We grow cut flowers under shade netting, and our trials team walks the furrows to photograph the plants. We need a small remote-controlled field rover that carries the camera between the ridges; our own workshop will build it.

1. Ten rovers a year. A middle-priced tool: cost matters, but a rover stranded in a furrow costs more.
2. At most 600 mm long, and 400 mm wide including any hanging leads. Keep a strip 100 mm wide along the middle clear to 130 mm above level ground, for drip lines and seedlings.
3. Target mass 4.3 kg without the camera, as one person carries it between plots.
4. Carry our 0.5 kg camera on its 1/4-20 screw (ISO 1222), its base at least 280 mm above ground. It has its own cell and a wireless link.
5. At least 0.15 m/s on the level, and 1.8 hours' run at a mean 30 W.
6. Climb 15° along the furrow, hold a 10° cross slope and cross clods of 35 mm. Turn on the spot without ploughing up the floor. Stay put with the power off.
7. Use our 11.1 V, 6 Ah packs: 152 x 47 x 24 mm, 420 g, XT60 plug. They must change without opening the electronics.
8. Survive a 150 N hand on the pack, and a 100 N upward knock on any wheel.
9. Sun, dust, mud and overhead watering; the electronics stay dry.
10. A red stop button. The drives also stop within one second if commands cease.
11. Measure distance ahead to 30 m. Provide a USB type A lead for a laptop and an 11.1 V outlet for instruments.
12. We are a small machine shop with hand assembly. There is no money for injection tooling; one simple pressing mould is the limit. A farm mechanic must be able to change a wheel or motor with hand tools.

The designer's answer:

**What the furrow asks of the wheels**

With its camera the rover will weigh about 5.4 kg, or 53 N. On 15° the slope takes 53 × sin 15° = 13.7 N, which over six wheels of 50 mm radius is 0.11 N m each. Soft soil adds an estimated 0.08, so each wheel needs about 0.2 N m. A 35 mm clod is harder: a front wheel carrying an estimated 12 N has a lever of √(50² − 15²) = 48 mm, and needs 0.57 N m for a moment.

**Turning without ploughing**

Six rubber wheels steered by speed difference are simplest. Turning about the middle axle, however, the corner wheels scrub sideways. At a friction of 0.8 they resist with about 6 N m, or 0.36 N m at each wheel. With the soil's share that passes the motors' 0.4 N m rating, and it tears up the floor. Steered corners avoid this, but add four motors and four joints to each rover.

I put omni wheels at the four corners and lugged rubber wheels in the middle. The rollers let the corners slide, and the middle wheels hold the line. The price is side grip. The middle pair carries about 17 of 53 N, so at a friction of 0.8 it holds tan⁻¹(0.8 × 0.32) = 14° of cross slope.

**Keeping the middle wheels down**

That grip exists only while the middle wheels touch the ground. A rigid frame with six wheels would lift one of them whenever a corner stood on a clod. A rocker on each side, with a bogie at its rear end, follows the ground without springs.

The bogie's pivot decides whether this works. If it sat where the legs meet, 145 mm up and 116 mm ahead of the rear axle, the rear wheel could drive under it and lift the middle one at a friction of 116/145 = 0.8. I hang the pivot 72 mm above ground and 150 mm ahead of the rear axle. The friction needed is then 150/72, about 2. The forward place also gives the middle wheel 150/232 = 65 % of the load at the pivot.

Rockers swing 15° each way and bogies 30°. A pin in a curved slot, 26 mm from each pivot, ends the swing.

**Holding the deck level**

The body needs the mean angle of the two rockers. A bevel-gear differential does that, but it is costly at ten a year. I use a cross bar under the deck, turning on an upright stud, with a rod from each end to a horn on each rocker. The horn is 30 mm long because the deck is close above it: its top passes 1 mm below.

The short horn makes the hand on the pack the differential's worst load. The pack is 202 mm ahead of the pivot, so each rod takes 150 × 202 / 30 / 2 = 505 N. Both rods push the same way, which puts 1 kN on the bar's bush; it bears 4.3 kN. The bar is 6061 aluminium, 16 mm wide at its root, and sees about 125 MPa.

**Links, pivots and plastic under screws**

The links and deck are ASA sheet, 10 and 8 mm thick. It stands sun, mills quickly and needs no coating. A 4 mm aluminium link would weigh the same and be stiffer, but needs finishing and has less depth for bearing seats and sunk screws. I accept the softer frame.

Plastic creeps under a screw head. Screws that hold motors, housings, blocks and studs through the sheet therefore seat on metal sleeves or pilots, and the plastic is 0.05 mm longer than its sleeve.

Each rocker and bogie pivot has two dry plastic bushes in an aluminium housing 24 mm long, on a 7.97 mm steel journal. The rockers share one tempered stainless shaft, held by two milled blocks. The blocks' front arms prop the deck under the pack's overhang.

**Drives that lock**

Bought worm gear motors give 0.4 N m rated, and 0.8 at the controller's current limit of 0.85 A. The need is 0.2 on the slope and 0.57 at a clod. At 35 rpm the rover makes 0.18 m/s. The worms lock without power, so no brake is fitted. The two middle motors carry encoders.

A hexagon aluminium coupling takes the shaft to a printed nylon hub on each omni wheel, or straight into the printed lugged wheel. The tyres use the one mould: two parts, opening along the axle, with grooves open at both sides so that soil can leave.

**The pack at the nose**

Inside the box the pack would need the lid opened at every change. I strap it to an aluminium angle on a hanger ahead of the deck. That loads the front wheels most, about 12 N each against 6.5 at the rear.

**Electronics, leads and stopping**

A stock polycarbonate box, 175 mm square, holds the control board, with a tray of computer, radio modem and 5 V converter above it. Four screws fix the box to the deck outside its gasket. Leads enter through slit-seal glands and grommets. Motor leads run down the links under tape, with slack at each pivot.

The stop button has two contacts: one drops the motor relay, the other switches off all six bridges. The microcontroller also drops the relay half a second after commands cease. A 7.5 A fuse and a low-voltage cut-off protect the pack.

The rangefinder looks forward under a folded steel bridge. The camera stands on top, 310 mm above ground, clear of the beam.

**Making, assembly and service**

At ten a year, sheet parts are milled or cut by laser, round parts turned, and hubs and wheel centres printed. Omni wheels, motors, bushes, rod ends and the box are bought.

Shaft and blocks go under the deck first, then the bar, box, bridge and hanger. Each rocker is built up with its bogie and motors, then slid on to the shaft. Wheels follow, and the rods are set until the deck is level. Electronics, leads and pack come last.

A wheel comes off by one centre screw. A motor then needs its coupling, plug and four screws; a middle motor's cable tie is cut as well.

**Check against the brief**

The model below still lacks the camera screw of point 4 and the motor covers and plug seals of point 9. It can't be released until they are in, the mass in point 3 is settled, and the prices, stresses and heat of points 1, 8 and 9 are worked out.

1. Ten a year: the processes suit it. Cost: not costed; the parts list has to be priced before release.
2. Size: met. It is 537 mm long, 320 wide over the wheels and about 360 with hanging leads. The middle strip is clear to 146 mm.
3. Mass: missed. Body 2.3, rockers 0.76, bogies 0.94, wheels 0.76 and differential 0.13 make an estimated 4.9 kg against 4.3. Saving 0.6 kg would take other motors and a smaller box, so I ask the buyer: is 4.9 kg still acceptable to carry?
4. Camera: base height met, at 310 mm. The bridge has a 7 mm hole for the 1/4-20 screw, which isn't in the model yet. The camera's body may reach only 20 mm behind that screw, where the box stands, so I ask the buyer: how deep is the camera there?
5. Speed: met by the motors' rating, 0.18 m/s. Run: met on paper, as 30 W for 1.8 h takes 54 of the pack's 67 Wh.
6. Slope: torque met, 0.2 of 0.4 N m. Cross slope, clods and turning: to be tested. Grip on wet soil is the weak spot, and steps of 50 mm would be marginal. A 10° cross slope needs a friction of tan 10° / 0.32 = 0.55 at the middle wheels; if the soil gives less, they need deeper lugs or more load. Staying put: to be tested; the worms lock, but across a slope only the middle wheels hold.
7. Pack: met, with one strap and one plug.
8. Hand on the pack: to be tested. The bar holds by working, but the deck may give about 10 mm. Knock on a wheel: to be tested. A rocker's stop pin sees up to about 430 MPa of 600, from the rear wheel with both joints at their stops; the plastic links and the motors' own bushes are unproven, and their stresses have to be worked out before release.
9. Weather: missed at the motors and at the plugs outside the box; elsewhere sealing is to be tested. The motors have only their greased cases, and their plugs are open, so mud there is a known weakness. Each motor needs a soft cover over its rear end and plug, closed round the leads; the room for it has to be worked out, and it is one more piece to take off when a motor is changed. The pack, balance, outlet, side and USB plugs need caps or sealed types. Heat: not shown. The box's own 8 W warm it about 20 K over the air; what the sun adds through the clear lid must be calculated, and the lid shaded if that is too much.
10. Stopping: button circuit provided; the half-second stop is to be tested with the controller's software.
11. Range: not shown. The sensor is rated to 40 m, but sunlight and dark leaves shorten that; its maker's figures for both are needed, then a trial at 30 m. USB lead and outlet: met.
12. Workshop: met, with one pressing mould. Service with hand tools: met. The four corner motors have terminal boards soldered to their tags, which hand tools can't change. Each rover therefore goes out with one spare corner motor, its board already soldered on by the workshop, which replaces the spare when it is used.

design.py (build123d, millimetres) builds the pieces and their assembly, and ends with product, the parts list, where each made piece names the folder of its shop programs. Its other words: bodies: what moves as one, the first standing still; joins: how the copies of a body hold; joints: a tree, each at 0 in the pose drawn; stops: copies that meet at the end of a range; loops: pins that close a linkage; couples: gears, screws, belts and cables; rolls: how it runs on the floor; cables: drawn only; order: each copy with the way it comes from, and how far; show: about six seconds of the product at work; along: threaded on before the wire is fixed; yearly: how many are made in a year; spec: the ratings, loads, sizes and flows of such a product; drives: what moves each axis; tools: tool points with their payload; tolerances: datums, sizes and fits that matter, by piece. Part 1 of 3:

FILE: design.py
"""Six-wheel furrow rover: a rocker-bogie chassis with omni wheels at the corners and lugged wheels between them."""

import math

from build123d import *


# Axes. The front is -y; places on a side are (y, z).
WHEEL_R = 50
FRONT_AXLE = (-160, WHEEL_R)
BOGIE_APEX = (144, 145)  # where the middle and rear legs meet
BOGIE_SPAN = 116  # from the apex to each of the bogie's axles
BOGIE_PIVOT = (110, 72)  # low, so that the rear wheel can't drive under and lift the middle one, and forward, to load the middle one
ROCKER_PIVOT = (-8, 202)  # under the deck
ELBOW = (130, 125)  # the rocker's arm turns down to the bogie's pivot behind the middle motor
LEG_SLOPE = 55  # front leg, above the level
ROCKER_SWING = 15
BOGIE_SWING = 30
MIDDLE_AXLE, REAR_AXLE = (BOGIE_APEX[0] - BOGIE_SPAN, WHEEL_R), (BOGIE_APEX[0] + BOGIE_SPAN, WHEEL_R)
BOGIE_SLOPE = math.degrees(math.atan2(BOGIE_APEX[1] - WHEEL_R, BOGIE_SPAN))
ARM_SLOPE = math.degrees(math.atan2(ELBOW[1] - ROCKER_PIVOT[1], ELBOW[0] - ROCKER_PIVOT[0]))
KNEE = (FRONT_AXLE[0] + (ROCKER_PIVOT[1] - WHEEL_R) / math.tan(math.radians(LEG_SLOPE)), ROCKER_PIVOT[1])

HAND_NEWTONS, PAYLOAD_KG = 150, 0.5

# Links
PLATE = 10
LEG_W, LEG_END, LEG_CORNER = 32, 16, 10
ARM_W = 28
BOSS_R, BOSS_DROP = 22, 16  # round each bearing housing
CROTCH_R, BLEND_R = 20, 5
DROP_W = 26  # hangs from the bogie's middle leg, and carries its stud and stop pin
ROCKER_X = 88  # inner face
SIDE_GAP = 5
BOGIE_X = ROCKER_X + PLATE + SIDE_GAP
HORN_L, HORN_R = 30, 9
NOSE_HOLE = 12  # the coupling turns in it
STOP_R, STOP_D, STOP_SLOT = 26, 6, 7
ROCKER_STOP_WAY, BOGIE_STOP_WAY = -90, 0  # under the rocker's pivot and behind the bogie's
DOUBLER_L, DOUBLER_W, DOUBLER_T, DOUBLER_AT, DOUBLER_PITCH = 66, 18, 4, 70, 46
TAPE_W, TAPE_T, TAPE_ROOM, TAPE_AT, ARM_TAPE_AT = 28, 0.4, 4, 146, 80
ROLL_W, BOGIE_TAPE_ROOM, BOGIE_TAPE_AT = 19, 2, 109.5  # one width of tape
M3_CLEAR, M4_CLEAR, M3_COUNTERSINK = 3.4, 4.5, 6.72

# Screws through plastic seat on metal, a sleeve or a pilot. The plastic round it is longer by NIP, and is squeezed no further.
NIP, SLEEVE_PLAY = 0.05, 0.1
SLEEVE_D, SLEEVE_L, SINK_D = 5, 6, 7.5  # M3, under flanged heads
SLEEVE_HOLE, SINK_DEEP = SLEEVE_D + SLEEVE_PLAY, PLATE - SLEEVE_L - NIP
SPOT_DEEP, SPOT_ROOM = 0.5, 1  # the washers lie in spot faces, which take up the sheet's tolerance
PILOT_PLAY, PILOT_SHORT = 0.04, SPOT_DEEP + NIP
LEAD_IN = 0.5

# Pivots: flanged plain bushes, which run dry and bear 4.3 kN each; two in a housing, one in the differential bar
BUSH_BORE, BUSH_D, BUSH_L, BUSH_FLANGE_D, BUSH_T = 8, 10, 10, 15, 1  # their seats are reamed H7
HOUSING_D, HOUSING_SEAT, HOUSING_IN = 16, 16.1, 14
HOUSING_FLANGE_D, HOUSING_FLANGE_T, HOUSING_PCD = 34.5, 4, 28
END_FLOAT, CAP_T = 0.3, 1  # the cap seats on the journal's end
FACED_WITHIN = 0.05  # the shaft blocks and the differential bar are faced on both sides, as their thickness sets the end float
THRUST = BUSH_T + END_FLOAT / 2  # from a housing's end to the face that its bush runs against
JOURNAL_D, JOURNAL_THREAD_L = 7.97, 10
JOURNAL_L = HOUSING_IN + PLATE + 2 * THRUST
STUD_FLANGE_D, STUD_FLANGE_T, STUD_SEAT, STUD_WASHER_D = 25, 2, 12, 20
SHAFT_D, SHAFT_SEAT_D, SHAFT_FLAT_DEEP, SHAFT_FLAT_W, SHAFT_LEAD_IN = 9.525, 8.47, 0.4, 4, 0.3
BLOCK_T, BLOCK_R, BLOCK_BORE = 9.525, 10, 8.5
BLOCK_X = ROCKER_X - HOUSING_IN - THRUST - BLOCK_T  # the block seats on the shaft's shoulder, and the rocker runs against the block
BLOCK_FRONT, BLOCK_TIP, BLOCK_ROOT = 52, 6, 16  # the front arm props the deck under the pack's overhang
BLOCK_REAR, BLOCK_HEEL, BLOCK_SCREWS = 37, 9, (0, 30)
DOWEL_AT, DOWEL_D, DOWEL_L, DOWEL_OUT = -15, 4, 10, 4

# Stop pins and horn posts: a flange on one face of the plate, and a washer on the other
POST_SEAT, POST_FLANGE_D, POST_FLANGE_T, POST_THREAD_L, POST_RUN_OUT, POST_WASHER_D = 8, 14, 2, 8, 1.5, 12
POST_ROOM = 1.5  # between a stop pin's cone and the rocker
HORN_SEAT, HORN_FLANGE_D, HORN_NOSE_D, HORN_POST_H, HORN_BORE = 10, 16, 7, 3.5, 4.1  # the link's bolt goes right through

# Differential
BAR_Y, BAR_T, BAR_BOSS_R, BAR_ROOT_W, BAR_END_W, BAR_THREAD_L = 78, 9.525, 12, 16, 9, 11
BALL_D, BALL_W, EYE_D, EYE_W, ROD_END_L, ROD_END_NECK, ROD_END_AF, ROD_END_THREAD = 9.52, 7, 14, 5.25, 24, 7.8, 8, 12  # rod end M4, ISO 12240-4
LINK_X = ROCKER_X + PLATE + HORN_POST_H + BALL_W / 2
LINK_Z = ROCKER_PIVOT[1] + HORN_L
BAR_Z = LINK_Z - BAR_T / 2
LINK_L = BAR_Y - ROCKER_PIVOT[0]
ROD_D, ROD_STUD, ROD_FREE = 6.35, 14, 5.5  # ROD_FREE: thread left outside each rod end for the jam nut
ROD_BODY = LINK_L - 2 * (ROD_END_L + ROD_FREE)

# Gear motor
GEARBOX_L, GEARBOX_W, GEARBOX_H, GEARBOX_END, GEARBOX_FOOT = 46, 32, 21.5, 14.5, 2.5
MOTOR_HOLES = [(x, y) for x in (-25, 8) for y in (-9, 9)]
CAN_D, CAN_L, TAG_L, TAG_Y = 24.4, 31, 6, 8
CAN_Z = -GEARBOX_FOOT - GEARBOX_H / 2
CAN_END = GEARBOX_END - GEARBOX_L - CAN_L
OUTPUT_D, OUTPUT_L, OUTPUT_FLAT = 6, 16, 2.5
COVER_SCREWS = (39, 25)
ENCODER_GAP, ENCODER_T = 3, 1.2
ENCODER_BACK = CAN_END - ENCODER_GAP - ENCODER_T
ARMATURE_D, MAGNET_D, MAGNET_T, GEAR_RATIO = 2, 11, 3, 150
POLE_PITCH, SOCKET_T, SOCKET_L, PLUG_IN, PLUG_OUT, ENCODER_SOCKET_AT = 2, 4.5, 6, 4.8, 2, 8.5  # JST PH
PLUG_TIGHT = 0.04
CAN_TIE_AT = 5  # from the can's end

# Wheels; z runs outward from the motor's feet
COUPLING_AF, COUPLING_NOSE_D, COUPLING_BORE = 12.7, 11, 6.02
COUPLING_START, COUPLING_HEX, COUPLING_END = 2, 11.5, 38
COUPLING_BORE_END = OUTPUT_L  # it bottoms on the shaft's end, with the hexagon 1.5 clear of the leg
COUPLING_THREAD_L, SET_SCREW_Z, SET_SCREW_TURN = 16, 14, 120
SOCKET_AF = 13
HUB_D, HUB_Z, HUB_L, HUB_PCD = 28, 26, 16, 21
HUB_PILOT_D, HUB_PILOT_L, HUB_SINK = 10, 2, 1
CHEEK_T, CHEEK_R, CHEEK_SCREW_R, CHEEK_PEG_D, CHEEK_PEG_L = 5, 49, 29, 6, 2
OMNI_Z = HUB_Z + HUB_L + CHEEK_T
ROLLERS, ROLLER_D, ROLLER_L, ROLLER_GAP = 10, 13, 20, 0.5
ROLLER_R = WHEEL_R - ROLLER_D / 2
PIN_D, PIN_L, PIN_PLAY = 3, 26, 0.3
WHEEL_TURN = 9
TYRE_Z, TYRE_W, TYRE_SHOULDER, LUGS, LUG_W, LUG_ROOT_W, LUG_H = 16, 28, 4, 24, 3.5, 5, 4
RIM_R, RIM_T, LIP_W, LIP_H, WEB_T, NAVE_D, SPOKES, SPOKE_HOLE = 42.5, 2, 1.5, 1, 4, 22, 6, 20

# Body
DECK_W, DECK_L, DECK_T, DECK_CORNER, DECK_TOP = 210, 310, 8, 8, 250
DECK_SLOT, DECK_SLOT_AT = (6.5, 10), (88.5, -53)
DECK_EYE_D, DECK_EYE_AT = 4, (82, -38)
DECK_UNDER = DECK_TOP - DECK_T
DECK_POCKET, DECK_POCKET_R = 5, 8  # in the underside
DECK_POCKET_SIDES, DECK_POCKET_AT = (60, 80), (66, 96)  # only behind the blocks and beside the bar's stud, out of the pack's load path
BLOCK_SLEEVE_D, BLOCK_SLEEVE_L, BLOCK_SINK_D = 6, 5, 10  # M4; the heads lie under the box
CLIP_AT, CLIP_W, CLIP_DROP, LEAD_PITCH = (96, -40), 16, 8, 1.6  # under the deck
HANGER_FRONT, HANGER_W, HANGER_H, HANGER_T, HANGER_GUSSET = -193, 25.4, 94.5, 6, 34
HANGER_HOLE_DOWN, HANGER_HOLE_D, HANGER_EYE, HANGER_EYE_D = 42, 6, 15, 12
HANGER_L, HANGER_BOLTS = 84, [(x, y) for x in (-7, 7) for y in (54, 76)]
INSERT_HOLE_D, INSERT_HOLE_DEEP, BOX_INSERT_D = 5, 6, 4
SHELF_L, SHELF_W, SHELF_H, SHELF_T = 152, 25.4, 44.45, 3.175
SHELF_BOLTS = (15, 35)  # above the shelf's underside
PACK_L, PACK_T, PACK_H, PACK_CORNER = 152, 24, 47, 3
PAD_L, PAD_H, PAD_T = 146, 18, 1.5  # one under the pack, and one over each screw behind it
PACK_BACK = SHELF_T + PAD_T
STRAP_W, STRAP_T, STRAP_X = 30, 1.5, -28
BUCKLE_W, BUCKLE_H, BUCKLE_T, BUCKLE_Z = 35, 24, 4, 21.5

# Junction box and what it carries
BOX, BOX_WALL, BOX_CORNER, BOX_FRONT, BOX_H, LID_H, SEAM = 175, 2.5, 5, -21, 48, 24.5, 1
BOX_Y = BOX_FRONT + BOX / 2
BOX_FLOOR = DECK_TOP + BOX_WALL
BOX_POST, BOX_POST_R, LID_WELL_D, LID_FOOT = 80, 7.5, 11, 5
LID_THREAD, BOX_FOOT, GASKET_T = 8, 4, 1.3  # the box is screwed down through its corner posts, outside the gasket
KNOCKOUT_X, KNOCKOUT_DS, ENTRY_Z = 50, (25, 15), 23
GLAND_Y = BOX_Y - KNOCKOUT_X
GLAND_THREAD, GLAND_AF, GLAND_H, GLAND_BORE = 20, 25, 30, 13  # M20 x 1.5
GLAND_RING, GLAND_PCD, SEAL_L, SEAL_SUNK, SEAL_SLIT = 1, 6.8, 9, 1.5, 0.1
GLAND_LEAD_D, SUPPLY_D, ENCODER_LEAD_D, MOTOR_LEAD_D, THIN_LEAD_D = 3.8, 3, 2.4, 1.5, 1.2  # every lead through a gland has the one size
STOP_BUTTON_X, SWITCH_X = 25, -25  # in the rear wall
SWITCH_HOLE, BOOT_T = 23, 0.5
BOSS_PITCH, FLOOR_BOSS_H = 140, 5  # the four bosses that the box comes with
MOUNT_T, MOUNT_RAIL, MOUNT_BAR, MOUNT_CORNER, CLINCH_D, CLINCH_L = 1.52, 12, 6, 6, 4.2, 4  # mounting plate
GROMMET_AT, GROMMET_HOLE, GROMMET_PITCH, GROMMET_LIP = (-26, 42), 6, 1.8, 1.5
OUTLET_Y, OUTLET_Z, OUTLET_HOLE, OUTLET_PITCH = 76, 11, 10, 4
BRIDGE_W, BRIDGE_H, BRIDGE_FEET, BRIDGE_D, BRIDGE_T, BRIDGE_BEND, BRIDGE_Y = 66, 60, 120, 38, 1.9, 2, -41
BRIDGE_SCREW, BRIDGE_SPARE, BRIDGE_EYE, BRIDGE_EYE_D, BRIDGE_CORNER = (54, -12), (42, 12), 48, 7, 2
FINDER_Z, LENS_PITCH, BARREL_D, FINDER_BACK, FINDER_L, LENS_D = 18, 29, 19, 17, 40, 14  # laser rangefinder
FINDER_EAR, FINDER_EAR_R, FINDER_EAR_T = (15, 13), 4, 3
BOARD_W, BOARD_L, BOARD_T, BOARD_Y = 120, 90, 1.6, 67
BOARD_HOLES = [(x, y) for x in (-55, 55) for y in (-40, 40)]
BOARD_PROP = (11, -40)  # a fifth screw, between the sockets
MOUNT_Z = BOX_FLOOR + FLOOR_BOSS_H
BOARD_Z = MOUNT_Z + CLINCH_L
SOCKETS = {"supply": (-54, 24), "outlet": (-54, 9), "stop": (25, 34), "converter": (8, 25), "serial": (34, 25), "rangefinder": (0, -40),
           "left motors": (-38, -41), "right motors": (38, -41), "left encoder": (-22, -39), "right encoder": (22, -39)}
STANDOFF_L = 30
TRAY_W, TRAY_L, TRAY_T, TRAY_Y, TRAY_WINDOW = 122, 124, 3, 53, (62, 40)
TRAY_Z = BOARD_Z + BOARD_T + STANDOFF_L
TRAY_TOP = TRAY_Z + TRAY_T
TRAY_WINDOW_AT, FUSE_SLOT = (17, 88), (7, 10)
# Modules on the tray: centre, size, and the pitch of their two screws along y
COMPUTER = ((-16, 24), (58, 40, 18), 26)
MODEM = ((34, 28), (34, 60, 13), 44)
CONVERTER = ((-40, 80), (38, 40, 12), 30)
FUSE_HOLDER = ((-54, 6), (11, 28, 12), 20)
FUSE_TAB, FUSE_TAB_L = 3, 8
MODULES = (COMPUTER, MODEM, CONVERTER, FUSE_HOLDER)
CUT_OFF = ((-70, 52), (18, 32, 10), 11)  # on the mounting plate, beside the control board
PORT_Z, POWER_PORT, SERIAL_PORT, USB_PORTS = 9, -20, -4, (9, 22)  # all in the computer's rear face, where the plugs have room
USB_C_SHELL, USB_C_GRIP = (8.3, 2.5, 6.5), (10.5, 6, 18)  # USB type C; the grip passes a gland's bore

# Plugs that hang on their leads: where the back of each lies, and the way it points
XT60_W, XT60_T, XT60_BACK, XT60_NOSE, XT60_PITCH = 15.5, 8, 8, 7.5, 7.2
PACK_PLUG = ((-136, -127, 247), (-15, 19, 2))
OUTLET_PLUG = ((-169, -15, 224), (-3, -3, -9))
BALANCE_PLUG = ((-103, -205, 131), (10, -2, -9))
USB_PLUG = ((152, 4, 217), (2.5, -1, -10))
SIDE_PLUGS = [((-140, -20, 262), (15, -10, -21)), ((133, -2, 215), (-9, -24, 8))]
SIDE_PLUG_L = 27

LOW = (Align.CENTER, Align.CENTER, Align.MIN)
HIGH = (Align.CENTER, Align.CENTER, Align.MAX)


def toward(start, length, angle):
    return start[0] + length * math.cos(math.radians(angle)), start[1] + length * math.sin(math.radians(angle))


def from_pivot(point, pivot=ROCKER_PIVOT):
    return point[0] - pivot[0], point[1] - pivot[1]


# ---------------------------------------------------------------- suspension

def bar_between(a, b, width):
    """A round-ended strip from a to b."""
    with BuildSketch() as strip:
        with Locations(Location(((a[0] + b[0]) / 2, (a[1] + b[1]) / 2), math.degrees(math.atan2(b[1] - a[1], b[0] - a[0])))):
            SlotCenterToCenter(math.dist(a, b), width)
    return strip.sketch


def leg_outline(axle, top):
    """A leg with a blunt foot round the axle and a round top."""
    slope = math.degrees(math.atan2(top[1] - axle[1], top[0] - axle[0]))
    with BuildSketch() as leg:
        add(bar_between(toward(axle, LEG_W, slope), top, LEG_W))
        with Locations(Location(toward(axle, LEG_W - LEG_END, slope), slope)):
            RectangleRounded(2 * LEG_W, LEG_W, LEG_CORNER)
    return leg.sketch


def corners(builder):
    """The vertices at which a sketch's outline has a kink."""
    ways = lambda v: [e.tangent_at(0 if (e @ 0 - Vector(v)).length < 1e-4 else 1) for e in builder.edges() if e.distance_to(v) < 1e-4]
    return [v for v in builder.vertices() if len(w := ways(v)) == 2 and w[0].cross(w[1]).length > 0.01]


def stop_arc(centre, way, swing):
    with BuildLine() as arc:
        CenterArc(centre, STOP_R, way - swing, 2 * swing)
    return arc.edge()


def slot_swing(swing):
    """Half the stop slot's angle: the pin meets its end at the given swing."""
    return swing - math.degrees((STOP_SLOT - STOP_D) / 2 / STOP_R)


def motor_screws(axle, slope):
    return [toward(toward(axle, -x, slope), y, slope + 90) for x, y in MOTOR_HOLES]


def housing_screws(centre):
    return [toward(centre, HOUSING_PCD / 2, 90 + 120 * k) for k in range(3)]


# The features of the rocker and of the bogie, each measured from its own pivot
ROCKER_AXLE, ROCKER_KNEE, ROCKER_ELBOW, ROCKER_TAIL = (from_pivot(point) for point in (FRONT_AXLE, KNEE, ELBOW, BOGIE_PIVOT))
HORN_EYE, ROCKER_PIN, BOGIE_PIN = (0, HORN_L), toward((0, 0), STOP_R, ROCKER_STOP_WAY), toward((0, 0), STOP_R, BOGIE_STOP_WAY)
ROCKER_SEATS = [((0, 0), ROCKER_STOP_WAY, ROCKER_SWING), (ROCKER_TAIL, BOGIE_STOP_WAY, BOGIE_SWING)]
ROCKER_SINKS = motor_screws(ROCKER_AXLE, LEG_SLOPE) + housing_screws((0, 0)) + housing_screws(ROCKER_TAIL)
DOUBLER_TAPS = [toward(ROCKER_AXLE, DOUBLER_AT + k * DOUBLER_PITCH / 2, LEG_SLOPE) for k in (-1, 1)]
BOGIE_AXLES = [(from_pivot(MIDDLE_AXLE, BOGIE_PIVOT), BOGIE_SLOPE), (from_pivot(REAR_AXLE, BOGIE_PIVOT), 180 - BOGIE_SLOPE)]
BOGIE_SINKS = [hole for axle, slope in BOGIE_AXLES for hole in motor_screws(axle, slope)]
BOGIE_SPOTS = [((0, 0), STUD_WASHER_D + SPOT_ROOM), (BOGIE_PIN, POST_WASHER_D + SPOT_ROOM)]


def turned(*profile):
    """A round piece from its half section, given as (diameter, z)."""
    with BuildPart() as piece:
        with BuildSketch(Plane.XZ):
            Polygon(*[(d / 2, z) for d, z in profile], align=None)
        revolve(axis=Axis.Z)
    return piece.part


def seat(d, thickness, lead_in=LEAD_IN):
    """A bore from z = 0 upward, with a lead-in at each end."""
    mouth = d + 2 * lead_in
    return turned((0, 0), (mouth, 0), (d, lead_in), (d, thickness - lead_in), (mouth, thickness), (0, thickness))


def horn_outline():
    """The lever for the differential link, tapering from the bearing boss."""
    taper = math.degrees(math.asin((BOSS_R - HORN_R) / HORN_L))
    with BuildSketch() as horn:
        Polygon(toward((0, 0), BOSS_R, taper), toward(HORN_EYE, HORN_R, taper), toward(HORN_EYE, HORN_R, 180 - taper), toward((0, 0), BOSS_R, 180 - taper), align=None)
        Circle(BOSS_R)
        with Locations(HORN_EYE):
            Circle(HORN_R)
    return horn.sketch


def make_right_rocker():
    with BuildPart() as rocker:
        with BuildSketch() as outline:
            add(leg_outline(ROCKER_AXLE, ROCKER_KNEE))
            add(bar_between(ROCKER_KNEE, (0, 0), LEG_W))
            add(bar_between((0, 0), ROCKER_ELBOW, ARM_W))
            add(bar_between(ROCKER_ELBOW, ROCKER_TAIL, ARM_W))
            add(horn_outline())
            for centre, way, _ in ROCKER_SEATS:
                add(bar_between(centre, toward(centre, BOSS_DROP, way), 2 * BOSS_R))  # bearing boss, drawn out for the stop slot
            fillet(corners(outline), BLEND_R)
            for centre, way, swing in ROCKER_SEATS:
                SlotArc(stop_arc(centre, way, slot_swing(swing)), STOP_SLOT, mode=Mode.SUBTRACT)
        extrude(amount=PLATE)
        with Locations(*[centre for centre, _, _ in ROCKER_SEATS]):
            add(seat(HOUSING_SEAT, PLATE), mode=Mode.SUBTRACT)
        with Locations(HORN_EYE):
            add(seat(HORN_SEAT, PLATE), mode=Mode.SUBTRACT)
            Cylinder((HORN_FLANGE_D + SPOT_ROOM) / 2, SPOT_DEEP, align=LOW, mode=Mode.SUBTRACT)
        with Locations(Plane.XY.offset(PLATE)):
            with Locations(ROCKER_AXLE):
                Hole(NOSE_HOLE / 2)
            with Locations(*ROCKER_SINKS):
                CounterBoreHole(SLEEVE_HOLE / 2, SINK_D / 2, SINK_DEEP)
            with Locations(*DOUBLER_TAPS):
                Hole(3 / 2)  # M3
    return rocker.part


def make_left_rocker():
    with BuildPart() as rocker:
        add(make_right_rocker())
        mirror(about=Plane.YZ, mode=Mode.REPLACE)
    return rocker.part


def make_right_bogie():
    middle = BOGIE_AXLES[0][0]
    root = toward(middle, -Vector(middle).dot(Vector(toward((0, 0), 1, BOGIE_SLOPE))), BOGIE_SLOPE)  # where the middle leg passes the pivot
    with BuildPart() as bogie:
        with BuildSketch() as outline:
            for axle, _ in BOGIE_AXLES:
                add(leg_outline(axle, from_pivot(BOGIE_APEX, BOGIE_PIVOT)))
            fillet(corners(outline), CROTCH_R)
            add(bar_between(root, (0, 0), DROP_W))
            add(bar_between((0, 0), BOGIE_PIN, DROP_W))
            fillet(corners(outline), BLEND_R)
        extrude(amount=PLATE)
        add(seat(STUD_SEAT, PLATE), mode=Mode.SUBTRACT)
        with Locations(BOGIE_PIN):
            add(seat(POST_SEAT, PLATE), mode=Mode.SUBTRACT)
        with Locations(Plane.XY.offset(PLATE)):
            for centre, d in BOGIE_SPOTS:
                with Locations(centre):
                    Cylinder(d / 2, SPOT_DEEP, align=HIGH, mode=Mode.SUBTRACT)
            with Locations(*[axle for axle, _ in BOGIE_AXLES]):
                Hole(NOSE_HOLE / 2)
            with Locations(*BOGIE_SINKS):
                CounterBoreHole(SLEEVE_HOLE / 2, SINK_D / 2, SINK_DEEP)
    return bogie.part


def make_left_bogie():
    with BuildPart() as bogie:
        add(make_right_bogie())
        mirror(about=Plane.YZ, mode=Mode.REPLACE)
    return bogie.part


def make_leg_doubler():
    with BuildPart() as doubler:
        with BuildSketch():
            RectangleRounded(DOUBLER_L, DOUBLER_W, 3)
            with GridLocations(DOUBLER_PITCH, 0, 2, 1):
                Circle(M3_CLEAR / 2, mode=Mode.SUBTRACT)
        extrude(amount=DOUBLER_T)
    return doubler.part


BAR_HALF = LINK_X - BALL_W / 2  # the balls are bolted straight on to its ends


def make_differential_bar():
    with BuildPart() as bar:
        with BuildSketch() as outline:
            Polygon((-BAR_HALF, -BAR_END_W / 2), (0, -BAR_ROOT_W / 2), (BAR_HALF, -BAR_END_W / 2), (BAR_HALF, BAR_END_W / 2), (0, BAR_ROOT_W / 2), (-BAR_HALF, BAR_END_W / 2), align=None)
            fillet(outline.vertices().group_by(Axis.X)[0] + outline.vertices().group_by(Axis.X)[-1], 1)
            Circle(BAR_BOSS_R)
            fillet(corners(outline), 2 * BLEND_R)
        extrude(amount=BAR_T)
        add(seat(BUSH_D, BAR_T), mode=Mode.SUBTRACT)
        for side in (-1, 1):
            with Locations(Plane((side * BAR_HALF, 0, BAR_T / 2), z_dir=(side, 0, 0))):
                add(tapped_hole(4, 3.3, BAR_THREAD_L), mode=Mode.SUBTRACT)
    return bar.part


def tapped_hole(d, core, deep, run_out=3):
    """A blind thread going down from z = 0, with some drilled hole under it."""
    with BuildPart() as hole:
        with BuildSketch(Plane.XZ):
            Polygon((0, 0), (0, -deep - run_out - 0.3 * core), (core / 2, -deep - run_out), (core / 2, -deep), (d / 2, -deep), (d / 2, 0), align=None)
        revolve(axis=Axis.Z)
    return hole.part


def make_bearing_housing():
    c = LEAD_IN
    with BuildPart() as housing:
        add(turned((0, PLATE), (HOUSING_D - 2 * c, PLATE), (HOUSING_D, PLATE - c), (HOUSING_D, 0), (HOUSING_FLANGE_D, 0), (HOUSING_FLANGE_D, -HOUSING_FLANGE_T),
                   (HOUSING_D, -HOUSING_FLANGE_T), (HOUSING_D, c - HOUSING_IN), (HOUSING_D - 2 * c, -HOUSING_IN), (0, -HOUSING_IN)))
        with Locations((0, 0, -HOUSING_IN)):
            add(seat(BUSH_D, HOUSING_IN + PLATE), mode=Mode.SUBTRACT)
        with Locations(*housing_screws((0, 0))):
            Hole(3 / 2, HOUSING_FLANGE_T)  # M3
    return housing.part


def ring(bore, outside, length):
    with BuildPart() as piece:
        with BuildSketch():
            Circle(outside / 2)
            Circle(bore / 2, mode=Mode.SUBTRACT)
        extrude(amount=length)
    return piece.part


STUD_PILOT_D, POST_PILOT_D, HORN_PILOT_D = (d - PILOT_PLAY for d in (STUD_SEAT, POST_SEAT, HORN_SEAT))
BAR_COLLAR = BAR_Z + BAR_T + END_FLOAT / 2
BAR_STUD_SCREWS = [toward((0, 0), HOUSING_PCD / 2, 45 + 90 * k) for k in range(4)]
# A stud's journal, its flange's diameter and thickness, the height of the flange's face over the collar, and the plate that it lies against
BOGIE_STUD = (JOURNAL_L, STUD_FLANGE_D, STUD_FLANGE_T, SIDE_GAP - THRUST, PLATE)
BAR_STUD = (BAR_T + BUSH_T + END_FLOAT, HOUSING_FLANGE_D, HOUSING_FLANGE_T, DECK_UNDER - BAR_COLLAR, DECK_T)


def stud_body(journal, flange_d, flange_t, face, plate):
    """z = 0 is the collar at the journal's root."""
    c, top = LEAD_IN, face + plate - PILOT_SHORT
    with BuildPart() as stud:
        add(turned((0, -journal), (JOURNAL_D - 2 * c, -journal), (JOURNAL_D, c - journal), (JOURNAL_D, 0), (BUSH_FLANGE_D, 0), (BUSH_FLANGE_D, face - flange_t),
                   (flange_d, face - flange_t), (flange_d, face), (STUD_PILOT_D, face), (STUD_PILOT_D, top - c), (STUD_PILOT_D - 2 * c, top), (0, top)))
        with Locations(Plane((0, 0, -journal), z_dir=(0, 0, -1))):
            add(tapped_hole(5, 4.2, JOURNAL_THREAD_L), mode=Mode.SUBTRACT)
    return stud.part


def make_bogie_stud():
    with BuildPart() as stud:
        add(stud_body(*BOGIE_STUD))
        with Locations((0, 0, SIDE_GAP - THRUST + PLATE - PILOT_SHORT)):
            add(tapped_hole(5, 4.2, JOURNAL_THREAD_L), mode=Mode.SUBTRACT)
    return stud.part


def make_bar_stud():
    with BuildPart() as stud:
        add(stud_body(*BAR_STUD))
        with Locations(*BAR_STUD_SCREWS):
            Hole(3 / 2)  # M3
    return stud.part


def stop_nose(gap):
    """A cone across the gap, and a round nose in the rocker's slot."""
    tip = gap + PLATE - LEAD_IN
    return [(STOP_D, gap - POST_ROOM), (STOP_D, tip - LEAD_IN), (STOP_D - 2 * LEAD_IN, tip)]


# The plate that each is screwed to, and its outline beyond the flange
ROCKER_STOP, BOGIE_STOP = (BLOCK_T, stop_nose(HOUSING_IN + THRUST)), (PLATE, stop_nose(SIDE_GAP))


def post(plate, nose):
    """z = 0 is the face of the flange; the pilot lies below it."""
    end = PILOT_SHORT - plate
    with BuildPart() as piece:
        add(turned((0, end), (POST_PILOT_D - 2 * LEAD_IN, end), (POST_PILOT_D, end + LEAD_IN), (POST_PILOT_D, 0), (POST_FLANGE_D, 0), (POST_FLANGE_D, POST_FLANGE_T), *nose, (0, nose[-1][1])))
        with Locations(Plane((0, 0, end), z_dir=(0, 0, -1))):
            add(tapped_hole(4, 3.3, POST_THREAD_L, POST_RUN_OUT), mode=Mode.SUBTRACT)
    return piece.part


def make_rocker_stop_pin():
    return post(*ROCKER_STOP)


def make_bogie_stop_pin():
    return post(*BOGIE_STOP)


def make_horn_post():
    """z = 0 is the face of the flange; the ball is bolted on to the nose."""
    end = PILOT_SHORT - PLATE
    return turned((HORN_BORE, end), (HORN_PILOT_D - 2 * LEAD_IN, end), (HORN_PILOT_D, end + LEAD_IN), (HORN_PILOT_D, 0), (HORN_FLANGE_D, 0), (HORN_FLANGE_D, POST_FLANGE_T),
                  (HORN_NOSE_D, POST_FLANGE_T), (HORN_NOSE_D, HORN_POST_H), (HORN_BORE, HORN_POST_H))


SHAFT_END, SHAFT_STEP, SHAFT_FLAT_AT = BLOCK_X + BLOCK_T + JOURNAL_L, BLOCK_X + BLOCK_T - SHAFT_LEAD_IN, BLOCK_X + BLOCK_T / 2
SHAFT_FLAT = SHAFT_SEAT_D / 2 - SHAFT_FLAT_DEEP
SHAFT_PROFILE = [(JOURNAL_D - 2 * LEAD_IN, SHAFT_END), (JOURNAL_D, SHAFT_END - LEAD_IN), (JOURNAL_D, SHAFT_STEP), (SHAFT_SEAT_D, SHAFT_STEP - LEAD_IN), (SHAFT_SEAT_D, BLOCK_X), (SHAFT_D, BLOCK_X)]


def make_rocker_shaft():
    half = [(0, SHAFT_END), *SHAFT_PROFILE]
    with BuildPart() as shaft:
        add(turned(*half, *[(d, -z) for d, z in reversed(half)]))
        for side in (-1, 1):
            with Locations(Plane((0, 0, side * SHAFT_END), z_dir=(0, 0, side))):
                add(tapped_hole(5, 4.2, JOURNAL_THREAD_L), mode=Mode.SUBTRACT)
            with Locations((-SHAFT_FLAT, 0, side * SHAFT_FLAT_AT)):  # for the set screws, which turn both blocks into one plane
                Box(SHAFT_D, SHAFT_D, SHAFT_FLAT_W, align=(Align.MAX, Align.CENTER, Align.CENTER), mode=Mode.SUBTRACT)
    return shaft.part


BLOCK_TOP = DECK_UNDER - ROCKER_PIVOT[1]
DOWEL_IN = DOWEL_L - DOWEL_OUT


def make_shaft_block():
    with BuildPart() as block:
        with BuildSketch() as outline:
            Polygon((-BLOCK_FRONT, BLOCK_TOP), (-BLOCK_FRONT, BLOCK_TOP - BLOCK_TIP), (-BLOCK_R, BLOCK_TOP - BLOCK_ROOT), (-BLOCK_R, 0), (BLOCK_R, 0),
                    (BLOCK_R, BLOCK_TOP - BLOCK_HEEL), (BLOCK_REAR, BLOCK_TOP - BLOCK_HEEL), (BLOCK_REAR, BLOCK_TOP), align=None)
            add(bar_between((0, 0), ROCKER_PIN, 2 * BLOCK_R))
            fillet([v for v in corners(outline) if abs(v.X) < 2 * BLOCK_R], BLEND_R)
            fillet(corners(outline), 2)
        extrude(amount=BLOCK_T)
        add(seat(BLOCK_BORE, BLOCK_T, SHAFT_LEAD_IN), mode=Mode.SUBTRACT)
        with Locations(ROCKER_PIN):
            add(seat(POST_SEAT, BLOCK_T), mode=Mode.SUBTRACT)
        with Locations(*[Plane((x, BLOCK_TOP, BLOCK_T / 2), z_dir=(0, 1, 0)) for x in BLOCK_SCREWS]):
            add(tapped_hole(4, 3.3, BLOCK_HEEL), mode=Mode.SUBTRACT)
        with Locations(Plane((DOWEL_AT, BLOCK_TOP, BLOCK_T / 2), z_dir=(0, 1, 0))):
            add(turned((0, 0), (DOWEL_D, 0), (DOWEL_D, -DOWEL_IN - 1), (0, -DOWEL_IN - 1 - 0.3 * DOWEL_D)), mode=Mode.SUBTRACT)
        with Locations(Plane((-BLOCK_R, 0, BLOCK_T / 2), z_dir=(-1, 0, 0))):
            Cylinder(4 / 2, BLOCK_R, align=HIGH, mode=Mode.SUBTRACT)  # M4 set screw
    return block.part


def make_link_rod():
    end = ROD_BODY / 2 + ROD_STUD
    half = [(0, end), (3, end), (4, end - LEAD_IN), (4, ROD_BODY / 2), (ROD_D - 2 * LEAD_IN, ROD_BODY / 2), (ROD_D, ROD_BODY / 2 - LEAD_IN)]  # M4 ends
    return turned(*half, *[(d, -z) for d, z in reversed(half)])


# ---------------------------------------------------------------- wheels

def make_coupling():
    with BuildPart() as coupling:
        with BuildSketch(Plane.XY.offset(COUPLING_HEX)):
            RegularPolygon(COUPLING_AF / 2, 6, major_radius=False, rotation=30)
        extrude(amount=COUPLING_END - COUPLING_HEX)
        add(turned((0, COUPLING_HEX), (COUPLING_AF + 3, COUPLING_HEX), (COUPLING_AF + 3, COUPLING_END - 2), (COUPLING_AF - 1, COUPLING_END), (0, COUPLING_END)), mode=Mode.INTERSECT)
        with Locations((0, 0, COUPLING_START)):
            Cylinder(COUPLING_NOSE_D / 2, COUPLING_HEX - COUPLING_START, align=LOW)
        add(turned((0, COUPLING_START), (COUPLING_BORE + 2 * LEAD_IN, COUPLING_START), (COUPLING_BORE, COUPLING_START + LEAD_IN), (COUPLING_BORE, COUPLING_BORE_END),
                   (3.3, COUPLING_BORE_END), (3.3, COUPLING_END - COUPLING_THREAD_L), (4, COUPLING_END - COUPLING_THREAD_L), (4, COUPLING_END), (0, COUPLING_END)), mode=Mode.SUBTRACT)
        with Locations(*[Plane((0, 0, SET_SCREW_Z), z_dir=(*toward((0, 0), 1, turn), 0)) for turn in (0, SET_SCREW_TURN)]):
            Cylinder(3 / 2, COUPLING_AF, align=LOW, mode=Mode.SUBTRACT)  # two M3 set screws, the first on the shaft's flat
    return coupling.part


def hex_socket(deep):
    """The coupling's seat, from z = 0 upward, with its lead-in."""
    with BuildPart() as socket:
        with BuildSketch():
            RegularPolygon(SOCKET_AF / 2, 6, major_radius=False, rotation=30)
        extrude(amount=deep)
        with BuildSketch():
            RegularPolygon(SOCKET_AF / 2 + LEAD_IN, 6, major_radius=False, rotation=30)
        extrude(amount=LEAD_IN, taper=45)
    return socket.part


def make_wheel_hub():
    with BuildPart() as hub:
        Cylinder(HUB_D / 2, HUB_L, align=LOW)
        chamfer(hub.edges().filter_by(GeomType.CIRCLE), LEAD_IN)
        with Locations((0, 0, HUB_L)):
            Cylinder(HUB_PILOT_D / 2, HUB_PILOT_L, align=LOW)
        chamfer(hub.edges().group_by(Axis.Z)[-1], LEAD_IN)
        add(hex_socket(COUPLING_END - HUB_Z), mode=Mode.SUBTRACT)
        Hole(M4_CLEAR / 2)
        with PolarLocations(HUB_PCD / 2, 4, start_angle=45):
            Hole(M3_CLEAR / 2)
    return hub.part


def barrel(grow):
    """The roller's body about z; its flank follows the wheel's circle."""
    half = ROLLER_L / 2 + grow
    end = math.sqrt((WHEEL_R + grow) ** 2 - half ** 2) - ROLLER_R
    with BuildPart() as body:
        with BuildSketch(Plane.XZ):
            with BuildLine():
                Polyline((end, half), (0, half), (0, -half), (end, -half))
                ThreePointArc((end, -half), (ROLLER_D / 2 + grow, 0), (end, half))
            make_face()
        revolve(axis=Axis.Z)
    return body.part


def make_roller():
    with BuildPart() as roller:
        add(barrel(0))
        fillet(roller.edges().filter_by(GeomType.CIRCLE).filter_by(lambda e: e.is_closed), 0.8)
        Hole(PIN_D / 2)
    return roller.part


ROLLER_SEATS = [Rot(0, 0, 360 / ROLLERS * k) * Pos(ROLLER_R, 0, 0) * Rot(90, 0, 0) for k in range(ROLLERS)]
CHEEK_SCREWS = [toward((0, 0), CHEEK_SCREW_R, 180 / ROLLERS + 72 * k) for k in range(5)]


def omni_cheek(side):
    """Half of the omni wheel's body, on that side of z = 0; the roller pins run between the two."""
    with BuildPart() as cheek:
        with BuildSketch(Plane.XZ):
            with BuildLine():
                Polyline((CHEEK_R, 0), (0, 0), (0, side * CHEEK_T), (CHEEK_R - CHEEK_T, side * CHEEK_T))
                RadiusArc((CHEEK_R - CHEEK_T, side * CHEEK_T), (CHEEK_R, 0), side * CHEEK_T)
            make_face()
        revolve(axis=Axis.Z)
        with Locations(*ROLLER_SEATS):
            add(barrel(ROLLER_GAP), mode=Mode.SUBTRACT)
            Cylinder((PIN_D + PIN_PLAY) / 2, PIN_L + 2 * PIN_PLAY, mode=Mode.SUBTRACT)
        Hole(M4_CLEAR / 2)
        with PolarLocations(HUB_PCD / 2, 4, start_angle=45):
            Hole(M3_CLEAR / 2)
    return cheek.part


def make_outer_cheek():
    with BuildPart() as cheek:
        add(omni_cheek(1))
        with Locations(*CHEEK_SCREWS):
            Cylinder(CHEEK_PEG_D / 2 + 0.15, CHEEK_PEG_L + 0.2, align=LOW, mode=Mode.SUBTRACT)
            Hole(3.2 / 2)
        with Locations((0, 0, CHEEK_T)):
            with PolarLocations(HUB_PCD / 2, 4, start_angle=45):
                Cylinder(6.4 / 2, HUB_SINK, align=HIGH, mode=Mode.SUBTRACT)
    return cheek.part


def make_inner_cheek():
    with BuildPart() as cheek:
        add(omni_cheek(-1))
        with Locations(*CHEEK_SCREWS):
            Cylinder(CHEEK_PEG_D / 2, CHEEK_PEG_L, align=LOW)
        chamfer(cheek.edges().group_by(Axis.Z)[-1], 0.3)
        with Locations(*CHEEK_SCREWS):
            Hole(2.3 / 2)  # pilots for the 2.9 screws
        with Locations((0, 0, -CHEEK_T)):
            Cylinder(HUB_PILOT_D / 2 + 0.15, HUB_PILOT_L + 0.2, align=LOW, mode=Mode.SUBTRACT)
    return cheek.part


def make_lugged_wheel():
    """The centre; the tyre is glued between its two lips."""
    web, inside, lip = TYRE_W - 3, RIM_R - RIM_T, RIM_R + LIP_H
    with BuildPart() as wheel:
        with BuildSketch(Plane.XZ) as section:
            Polygon((0, 0), (NAVE_D / 2, 0), (NAVE_D / 2, web - WEB_T), (inside, web - WEB_T), (inside, 0), (lip, 0), (lip, LIP_W), (RIM_R, LIP_W), (RIM_R, TYRE_W - LIP_W),
                    (lip, TYRE_W - LIP_W), (lip, TYRE_W), (inside, TYRE_W), (inside - 2, web), (NAVE_D / 2 + 2, web), (NAVE_D / 2, TYRE_W), (0, TYRE_W), align=None)
            fillet([v for v in section.vertices() if abs(v.Y - (web - WEB_T)) < 0.01], 3)
        revolve(axis=Axis.Z)
        with PolarLocations((inside + NAVE_D / 2) / 2, SPOKES):
            Hole(SPOKE_HOLE / 2)
        add(hex_socket(COUPLING_END - TYRE_Z), mode=Mode.SUBTRACT)
        Hole(M4_CLEAR / 2)
    return wheel.part


def make_lugged_tyre():
    """About its middle plane. The lugs stand proud and the grooves are open at both sides, so that soil can leave them."""
    half, crown, root = TYRE_W / 2 - LIP_W, TYRE_W / 2 - TYRE_SHOULDER, WHEEL_R - LUG_H
    with BuildPart() as tyre:
        with BuildSketch(Plane.XZ):
            Polygon((RIM_R, -half), (root, -half), (WHEEL_R, -crown), (WHEEL_R, crown), (root, half), (RIM_R, half), align=None)
        revolve(axis=Axis.Z)
        with BuildSketch():
            Circle(WHEEL_R + 1)
            Circle(root, mode=Mode.SUBTRACT)
            with PolarLocations(0, LUGS, start_angle=-WHEEL_TURN):
                Polygon((root - 1, -LUG_ROOT_W / 2), (WHEEL_R + 1, -LUG_W / 2), (WHEEL_R + 1, LUG_W / 2), (root - 1, LUG_ROOT_W / 2), align=None, mode=Mode.SUBTRACT)
        extrude(amount=half, both=True, mode=Mode.SUBTRACT)
    return tyre.part


# ---------------------------------------------------------------- body

BLOCK_BOLTS = [(side * SHAFT_FLAT_AT, ROCKER_PIVOT[0] + y) for side in (-1, 1) for y in BLOCK_SCREWS]
BLOCK_DOWELS = [(side * SHAFT_FLAT_AT, ROCKER_PIVOT[0] + DOWEL_AT) for side in (-1, 1)]
BLOCK_SINK_DEEP, STUD_SINK_DEEP = DECK_T - BLOCK_SLEEVE_L - NIP, DECK_T - SLEEVE_L - NIP
STUD_BOLTS = [(x, BAR_Y + y) for x, y in BAR_STUD_SCREWS]
HANGER_INSERTS = [(x, HANGER_FRONT + y) for x, y in HANGER_BOLTS]
LID_SCREWS = [(x * BOX_POST, y * BOX_POST) for x in (-1, 1) for y in (-1, 1)]
BOX_INSERTS = [(x, BOX_Y + y) for x, y in LID_SCREWS]
BRIDGE_BOLTS = [(side * BRIDGE_SCREW[0], BRIDGE_Y + side * BRIDGE_SCREW[1]) for side in (-1, 1)]
DECK_SLOTS, DECK_EYES, DECK_POCKETS = ([(side * x, y) for side in (-1, 1)] for x, y in (DECK_SLOT_AT, DECK_EYE_AT, DECK_POCKET_AT))


def make_deck():
    with BuildPart() as deck:
        with BuildSketch():
            RectangleRounded(DECK_W, DECK_L, DECK_CORNER)
            with Locations(*DECK_SLOTS):
                RectangleRounded(*DECK_SLOT, 1.7, mode=Mode.SUBTRACT)  # corners rounded for the cutter
        extrude(amount=DECK_T)
        with BuildSketch():
            with Locations(*DECK_POCKETS):
                RectangleRounded(*DECK_POCKET_SIDES, DECK_POCKET_R)
        extrude(amount=DECK_POCKET, mode=Mode.SUBTRACT)
        with Locations(Plane.XY.offset(DECK_T)):
            with Locations(*BLOCK_BOLTS):
                CounterBoreHole((BLOCK_SLEEVE_D + SLEEVE_PLAY) / 2, BLOCK_SINK_D / 2, BLOCK_SINK_DEEP)
            with Locations(*STUD_BOLTS):
                CounterBoreHole(SLEEVE_HOLE / 2, SINK_D / 2, STUD_SINK_DEEP)
        with Locations(*BLOCK_DOWELS):
            Cylinder((DOWEL_D + SLEEVE_PLAY) / 2, DOWEL_OUT + 1, align=LOW, mode=Mode.SUBTRACT)
        with Locations(*DECK_EYES):
            Hole(DECK_EYE_D / 2)
        with Locations(*BRIDGE_BOLTS):
            Hole(M3_CLEAR / 2)
        with Locations(*BOX_INSERTS):
            Hole(BOX_INSERT_D / 2)  # M3 heat-set inserts, from above
        with Locations((0, BAR_Y)):
            add(seat(STUD_SEAT, DECK_T), mode=Mode.SUBTRACT)
        with Locations(*HANGER_INSERTS):
            Cylinder(INSERT_HOLE_D / 2, INSERT_HOLE_DEEP, align=LOW, mode=Mode.SUBTRACT)  # M4 heat-set inserts, from below
    return deck.part


HANGER_DRILLS = [HANGER_H - z for z in SHELF_BOLTS]


def make_battery_hanger():
    """Its top front edge is the z axis; x runs to the rear and y upward."""
    t, g = HANGER_T, HANGER_T + HANGER_GUSSET
    with BuildPart() as hanger:
        with BuildSketch() as outline:
            Polygon((0, 0), (0, -HANGER_H), (t, -HANGER_H), (t, -g), (g, -t), (HANGER_L, -t), (HANGER_L, 0), align=None)
            fillet([v for v in outline.vertices() if abs(v.X - v.Y - t - g) < 0.01], BLEND_R)
            with Locations((HANGER_EYE, -HANGER_EYE)):
                Circle(HANGER_EYE_D / 2, mode=Mode.SUBTRACT)
        extrude(amount=HANGER_W / 2, both=True)
        with Locations(*[Plane((back, 0, across), z_dir=(0, 1, 0)) for across, back in HANGER_BOLTS]):
            Hole(M4_CLEAR / 2)
        for down, d in [(z, M3_CLEAR) for z in HANGER_DRILLS] + [(HANGER_HOLE_DOWN, HANGER_HOLE_D)]:
            with Locations(Plane((0, -down, 0), z_dir=(-1, 0, 0))):
                Hole(d / 2)
    return hanger.part


def make_battery_shelf():
    with BuildPart() as shelf:
        with BuildSketch(Plane.YZ):
            Polygon((0, 0), (SHELF_W, 0), (SHELF_W, SHELF_T), (SHELF_T, SHELF_T), (SHELF_T, SHELF_H), (0, SHELF_H), align=None)
        extrude(amount=SHELF_L / 2, both=True)
        with Locations(*[Plane((0, SHELF_T, z), z_dir=(0, 1, 0)) for z in SHELF_BOLTS]):
            CounterSinkHole(M3_CLEAR / 2, M3_COUNTERSINK / 2, SHELF_T, counter_sink_angle=90)  # ISO 10642 M3
    return shelf.part


def make_battery_pad():
    with BuildPart() as pad:
        with BuildSketch():
            RectangleRounded(PAD_L, PAD_H, 3)
        extrude(amount=PAD_T)
    return pad.part

BRIDGE_HOLES = [(side * x, side * y, d) for side in (-1, 1) for x, y, d in ((*BRIDGE_SCREW, M3_CLEAR), (*BRIDGE_SPARE, M3_CLEAR), (BRIDGE_EYE, 0, BRIDGE_EYE_D))]


def make_camera_bridge():
    x, t = BRIDGE_W / 2, BRIDGE_T
    half = [(BRIDGE_FEET / 2, 0), (BRIDGE_FEET / 2, t), (x, t), (x, BRIDGE_H)]
    inner = [(x - t, BRIDGE_H - t), (x - t, 0)]
    with BuildPart() as bridge:
        with BuildSketch(Plane.XZ) as section:
            Polygon(*half, *[(-u, v) for u, v in reversed(half)], *[(-u, v) for u, v in reversed(inner)], *inner, align=None)
            at = lambda *spots: [v for v in section.vertices() if any(math.dist((abs(v.X), v.Y), s) < 0.01 for s in spots)]
            fillet(at(half[2], inner[0]), BRIDGE_BEND)
            fillet(at(half[3], inner[1]), BRIDGE_BEND + t)
        extrude(amount=BRIDGE_D / 2, both=True)
        fillet([e for e in bridge.edges().filter_by(Axis.Z) if abs(e.center().X) > BRIDGE_FEET / 2 - 0.01], BRIDGE_CORNER)
        for hx, hy, d in BRIDGE_HOLES + [(0, 0, BRIDGE_EYE_D)]:
            with Locations((hx, hy)):
                Hole(d / 2)
    return bridge.part


def make_control_board():
    with BuildPart() as board:
        with BuildSketch():
            Rectangle(BOARD_W, BOARD_L)
            with Locations(*BOARD_HOLES, BOARD_PROP):
                Circle(3.2 / 2, mode=Mode.SUBTRACT)
        extrude(amount=BOARD_T)
    return board.part


MODULE_SCREWS = [(x, y + k * pitch / 2) for (x, y), _, pitch in MODULES for k in (-1, 1)]
STANDOFFS = [(x, BOARD_Y + y) for x, y in BOARD_HOLES]
CUT_OFF_SCREWS = [(CUT_OFF[0][0], CUT_OFF[0][1] + k * CUT_OFF[2] / 2) for k in (-1, 1)]
BOX_BOSSES = [(x * BOSS_PITCH / 2, y * BOSS_PITCH / 2) for x in (-1, 1) for y in (-1, 1)]
BOARD_SCREW = (BOARD_PROP[0], BOARD_Y + BOARD_PROP[1])
CLINCHES = [(x, y - BOX_Y) for x, y in (*STANDOFFS, *CUT_OFF_SCREWS, BOARD_SCREW)]


def make_mounting_plate():
    """A frame on the box's own bosses, with a bar under the control board's front edge and a tab under each of its rear corners."""
    side = BOSS_PITCH + MOUNT_RAIL
    with BuildPart() as plate:
        with BuildSketch():
            RectangleRounded(side, side, MOUNT_CORNER)
            RectangleRounded(side - 2 * MOUNT_RAIL, side - 2 * MOUNT_BAR, MOUNT_CORNER, mode=Mode.SUBTRACT)
            with Locations((0, CLINCHES[-1][1])):
                Rectangle(BOSS_PITCH, MOUNT_RAIL)
            for x, y in CLINCHES[1:4:2]:
                add(bar_between((x, y), (math.copysign(BOSS_PITCH / 2 - 1, x), y), MOUNT_RAIL))
            with Locations(*BOX_BOSSES):
                Circle(M3_CLEAR / 2, mode=Mode.SUBTRACT)
            with Locations(*CLINCHES):
                Circle(CLINCH_D / 2, mode=Mode.SUBTRACT)
        extrude(amount=MOUNT_T)
    return plate.part


def make_module_tray():
    with BuildPart() as tray:
        with BuildSketch():
            with Locations((0, TRAY_Y)):
                RectangleRounded(TRAY_W, TRAY_L, 4)
            with Locations(TRAY_WINDOW_AT):
                RectangleRounded(*TRAY_WINDOW, 5, mode=Mode.SUBTRACT)
            with Locations(FUSE_HOLDER[0]):
                RectangleRounded(*FUSE_SLOT, 1, mode=Mode.SUBTRACT)
            with Locations(*STANDOFFS, *MODULE_SCREWS):
                Circle(M3_CLEAR / 2, mode=Mode.SUBTRACT)
        extrude(amount=TRAY_T)
    return tray.part


# ---------------------------------------------------------------- bought units

def make_gearbox():
    with BuildPart() as gearbox:
        with BuildSketch(Plane.XY.offset(-GEARBOX_FOOT)):
            with Locations((GEARBOX_END - GEARBOX_L / 2, 0)):
                RectangleRounded(GEARBOX_L, GEARBOX_W, 1.5)
        extrude(amount=-GEARBOX_H)
        with BuildSketch(Plane.XY.offset(1.2 - GEARBOX_FOOT - GEARBOX_H)):  # the joint under the cover plate
            with Locations((GEARBOX_END - GEARBOX_L / 2, 0)):
                Rectangle(GEARBOX_L + 1, GEARBOX_W + 1)
                RectangleRounded(GEARBOX_L - 0.8, GEARBOX_W - 0.8, 1.1, mode=Mode.SUBTRACT)
        extrude(amount=0.3, mode=Mode.SUBTRACT)
        with Locations(*MOTOR_HOLES):
            Cylinder(3.5, GEARBOX_FOOT, align=HIGH)
            Cylinder(3 / 2, 5, align=HIGH, mode=Mode.SUBTRACT)  # M3
        Cylinder(5, GEARBOX_FOOT, align=HIGH)  # sintered bush
        Hole(OUTPUT_D / 2 + 0.05)
        with Locations((GEARBOX_END - GEARBOX_L / 2, 0, -GEARBOX_FOOT - GEARBOX_H)):  # the cover's screws
            with GridLocations(*COVER_SCREWS, 2, 2):
                Cylinder(2, 1, align=HIGH)
                with Locations((0, 0, -1)):
                    for turn in (0, 90):
                        Box(2.4, 0.5, 0.7, rotation=(0, 0, turn), align=LOW, mode=Mode.SUBTRACT)
    return gearbox.part


def along_motor(x):
    """On the motor's axis; z points to its rear, and y away from the leg."""
    return Plane((x, 0, CAN_Z), x_dir=(0, 1, 0), z_dir=(-1, 0, 0))


WORM_END = -OUTPUT_D / 2 - 1


def bored_for_armature(case):
    with BuildPart() as bored:
        add(case)
        with Locations(along_motor(WORM_END + 0.1)):
            Cylinder(ARMATURE_D / 2 + 0.05, -ENCODER_BACK, align=LOW, mode=Mode.SUBTRACT)
    return bored.part


def make_motor_can():
    with BuildPart() as can:
        with Locations(Plane((CAN_END, 0, CAN_Z), z_dir=(1, 0, 0))):
            Cylinder(CAN_D / 2, CAN_L, align=LOW)
            fillet(can.faces().sort_by(Axis.X)[0].edges(), 1.5)
            Cylinder(4, 2.4, align=HIGH)  # rear bearing
    return can.part


def make_motor_tags():
    with BuildPart() as tags:
        with Locations(*[(CAN_END - TAG_L / 2, side * TAG_Y, CAN_Z) for side in (-1, 1)]):
            Box(TAG_L, 0.5, 2.8)
    return tags.part


def make_output_shaft():
    with BuildPart() as shaft:
        with Locations((0, 0, OUTPUT_L)):
            Cylinder(OUTPUT_D / 2, OUTPUT_L + GEARBOX_FOOT + GEARBOX_H, align=HIGH)
        chamfer(shaft.edges().filter_by(GeomType.CIRCLE), 0.4)
        with Locations((OUTPUT_FLAT + 1, 0, OUTPUT_L)):
            Box(2, OUTPUT_D, 12, align=HIGH, mode=Mode.SUBTRACT)
    return shaft.part


def make_armature():  # its shaft, with the magnet wheel on the rear end; winding and gears are not drawn
    length = WORM_END - ENCODER_BACK + 1 + MAGNET_T
    return turned((0, 0), (ARMATURE_D, 0), (ARMATURE_D, length - MAGNET_T), (MAGNET_D, length - MAGNET_T), (MAGNET_D, length), (0, length))


def make_encoder_board():
    with BuildPart() as board:
        with BuildSketch(along_motor(ENCODER_BACK)):
            Circle(CAN_D / 2 - 0.7)
            with Locations((0, ENCODER_SOCKET_AT)):
                Rectangle(8 * POLE_PITCH, SOCKET_T + 2)
            Circle(ARMATURE_D, mode=Mode.SUBTRACT)
        extrude(amount=-ENCODER_T)
        add(make_motor_tags(), mode=Mode.SUBTRACT)
    return board.part


def make_terminal_board():
    with BuildPart() as board:
        with BuildSketch(along_motor(ENCODER_BACK)):
            RectangleRounded(2 * TAG_Y + 5, 2 * SOCKET_T, 2)
        extrude(amount=-ENCODER_T)
        add(make_motor_tags(), mode=Mode.SUBTRACT)
    return board.part


def plug_outline(poles, tight=0):
    with BuildSketch() as outline:
        Rectangle((poles + 0.4) * POLE_PITCH + tight, SOCKET_T - 1.2 + tight)
        Rectangle(POLE_PITCH / 2, SOCKET_T / 2, align=(Align.CENTER, Align.MIN))  # key
    return outline.sketch


def make_lead_socket(poles):
    """It stands on z = 0."""
    with BuildPart() as socket:
        Box((poles + 1) * POLE_PITCH, SOCKET_T, SOCKET_L, align=LOW)
        with BuildSketch(Plane.XY.offset(SOCKET_L)):
            add(plug_outline(poles))
        extrude(amount=-PLUG_IN, mode=Mode.SUBTRACT)
    return socket.part


def make_lead_plug(poles):
    """z = 0 is the socket's mouth."""
    with BuildPart() as plug:
        Box((poles + 1) * POLE_PITCH, SOCKET_T, PLUG_OUT, align=LOW)
        extrude(plug_outline(poles, PLUG_TIGHT), -PLUG_IN)
    return plug.part


def make_bush():
    """z = 0 is the underside of its flange."""
    end = BUSH_T - BUSH_L
    return turned((BUSH_BORE, end), (BUSH_D - 0.9, end), (BUSH_D, end + 0.8), (BUSH_D, 0), (BUSH_FLANGE_D, 0), (BUSH_FLANGE_D, BUSH_T), (BUSH_BORE + 0.6, BUSH_T), (BUSH_BORE, BUSH_T - 0.3))


def make_rod_end():
    with BuildPart() as body:
        Cylinder(EYE_D / 2, EYE_W, rotation=(90, 0, 0))
        fillet(body.edges().filter_by(GeomType.CIRCLE), 0.7)
        with Locations((0, 0, -ROD_END_L)):
            Cylinder(ROD_END_NECK / 2, ROD_END_L - EYE_D / 2 + 1, align=LOW)
        with BuildSketch(Plane.XY.offset(-ROD_END_L)):
            RegularPolygon(ROD_END_AF / 2, 6, major_radius=False, rotation=0)
        extrude(amount=4)
        with Locations((0, 0, -ROD_END_L)):
            Cylinder(4 / 2, ROD_END_THREAD, align=LOW, mode=Mode.SUBTRACT)  # M4
        Sphere(BALL_D / 2 + 0.03, mode=Mode.SUBTRACT)
    return body.part


def make_rod_end_ball():
    with BuildPart() as ball:
        Sphere(BALL_D / 2)
        Box(BALL_D + 1, BALL_W, BALL_D + 1, mode=Mode.INTERSECT)
        Cylinder(4 / 2, BALL_W, rotation=(90, 0, 0), mode=Mode.SUBTRACT)
    return ball.part


def box_plan(inset, post):
    """The room in the box, inset from its outside, with the corner posts left standing."""
    with BuildSketch() as plan:
        Rectangle(BOX - 2 * inset, BOX - 2 * inset)
        with GridLocations(2 * (BOX_POST + BOX_POST_R), 2 * (BOX_POST + BOX_POST_R), 2, 2):
            RectangleRounded(2 * (BOX_POST_R + post), 2 * (BOX_POST_R + post), post, mode=Mode.SUBTRACT)
    return plan.sketch


def wall(name, along, z=ENTRY_Z):
    """A plane on the outside of a wall, in the box's own frame; along is the product's x or y."""
    half, y = BOX / 2, along - BOX_Y
    origin, out = {"front": ((along, -half, z), (0, -1, 0)), "rear": ((along, half, z), (0, 1, 0)), "left": ((-half, y, z), (-1, 0, 0)), "right": ((half, y, z), (1, 0, 0))}[name]
    return Plane(origin, x_dir=Vector(0, 0, 1).cross(Vector(out)), z_dir=out)


FINDER_SCREWS = [wall("front", side * FINDER_EAR[0], FINDER_Z + FINDER_EAR[1]) for side in (-1, 1)]
ENTRIES = [(wall("left", GLAND_Y), GLAND_THREAD + 0.2), (wall("right", GLAND_Y), GLAND_THREAD + 0.2), (wall("left", OUTLET_Y, OUTLET_Z), OUTLET_HOLE),
           (wall("rear", STOP_BUTTON_X), 16.2), (wall("rear", SWITCH_X), SWITCH_HOLE), (wall("front", *GROMMET_AT), GROMMET_HOLE), *[(at, M3_CLEAR) for at in FINDER_SCREWS]]
KNOCKOUTS = [wall("front", -KNOCKOUT_X), wall("front", KNOCKOUT_X), wall("left", BOX_Y + KNOCKOUT_X), wall("right", BOX_Y + KNOCKOUT_X)]
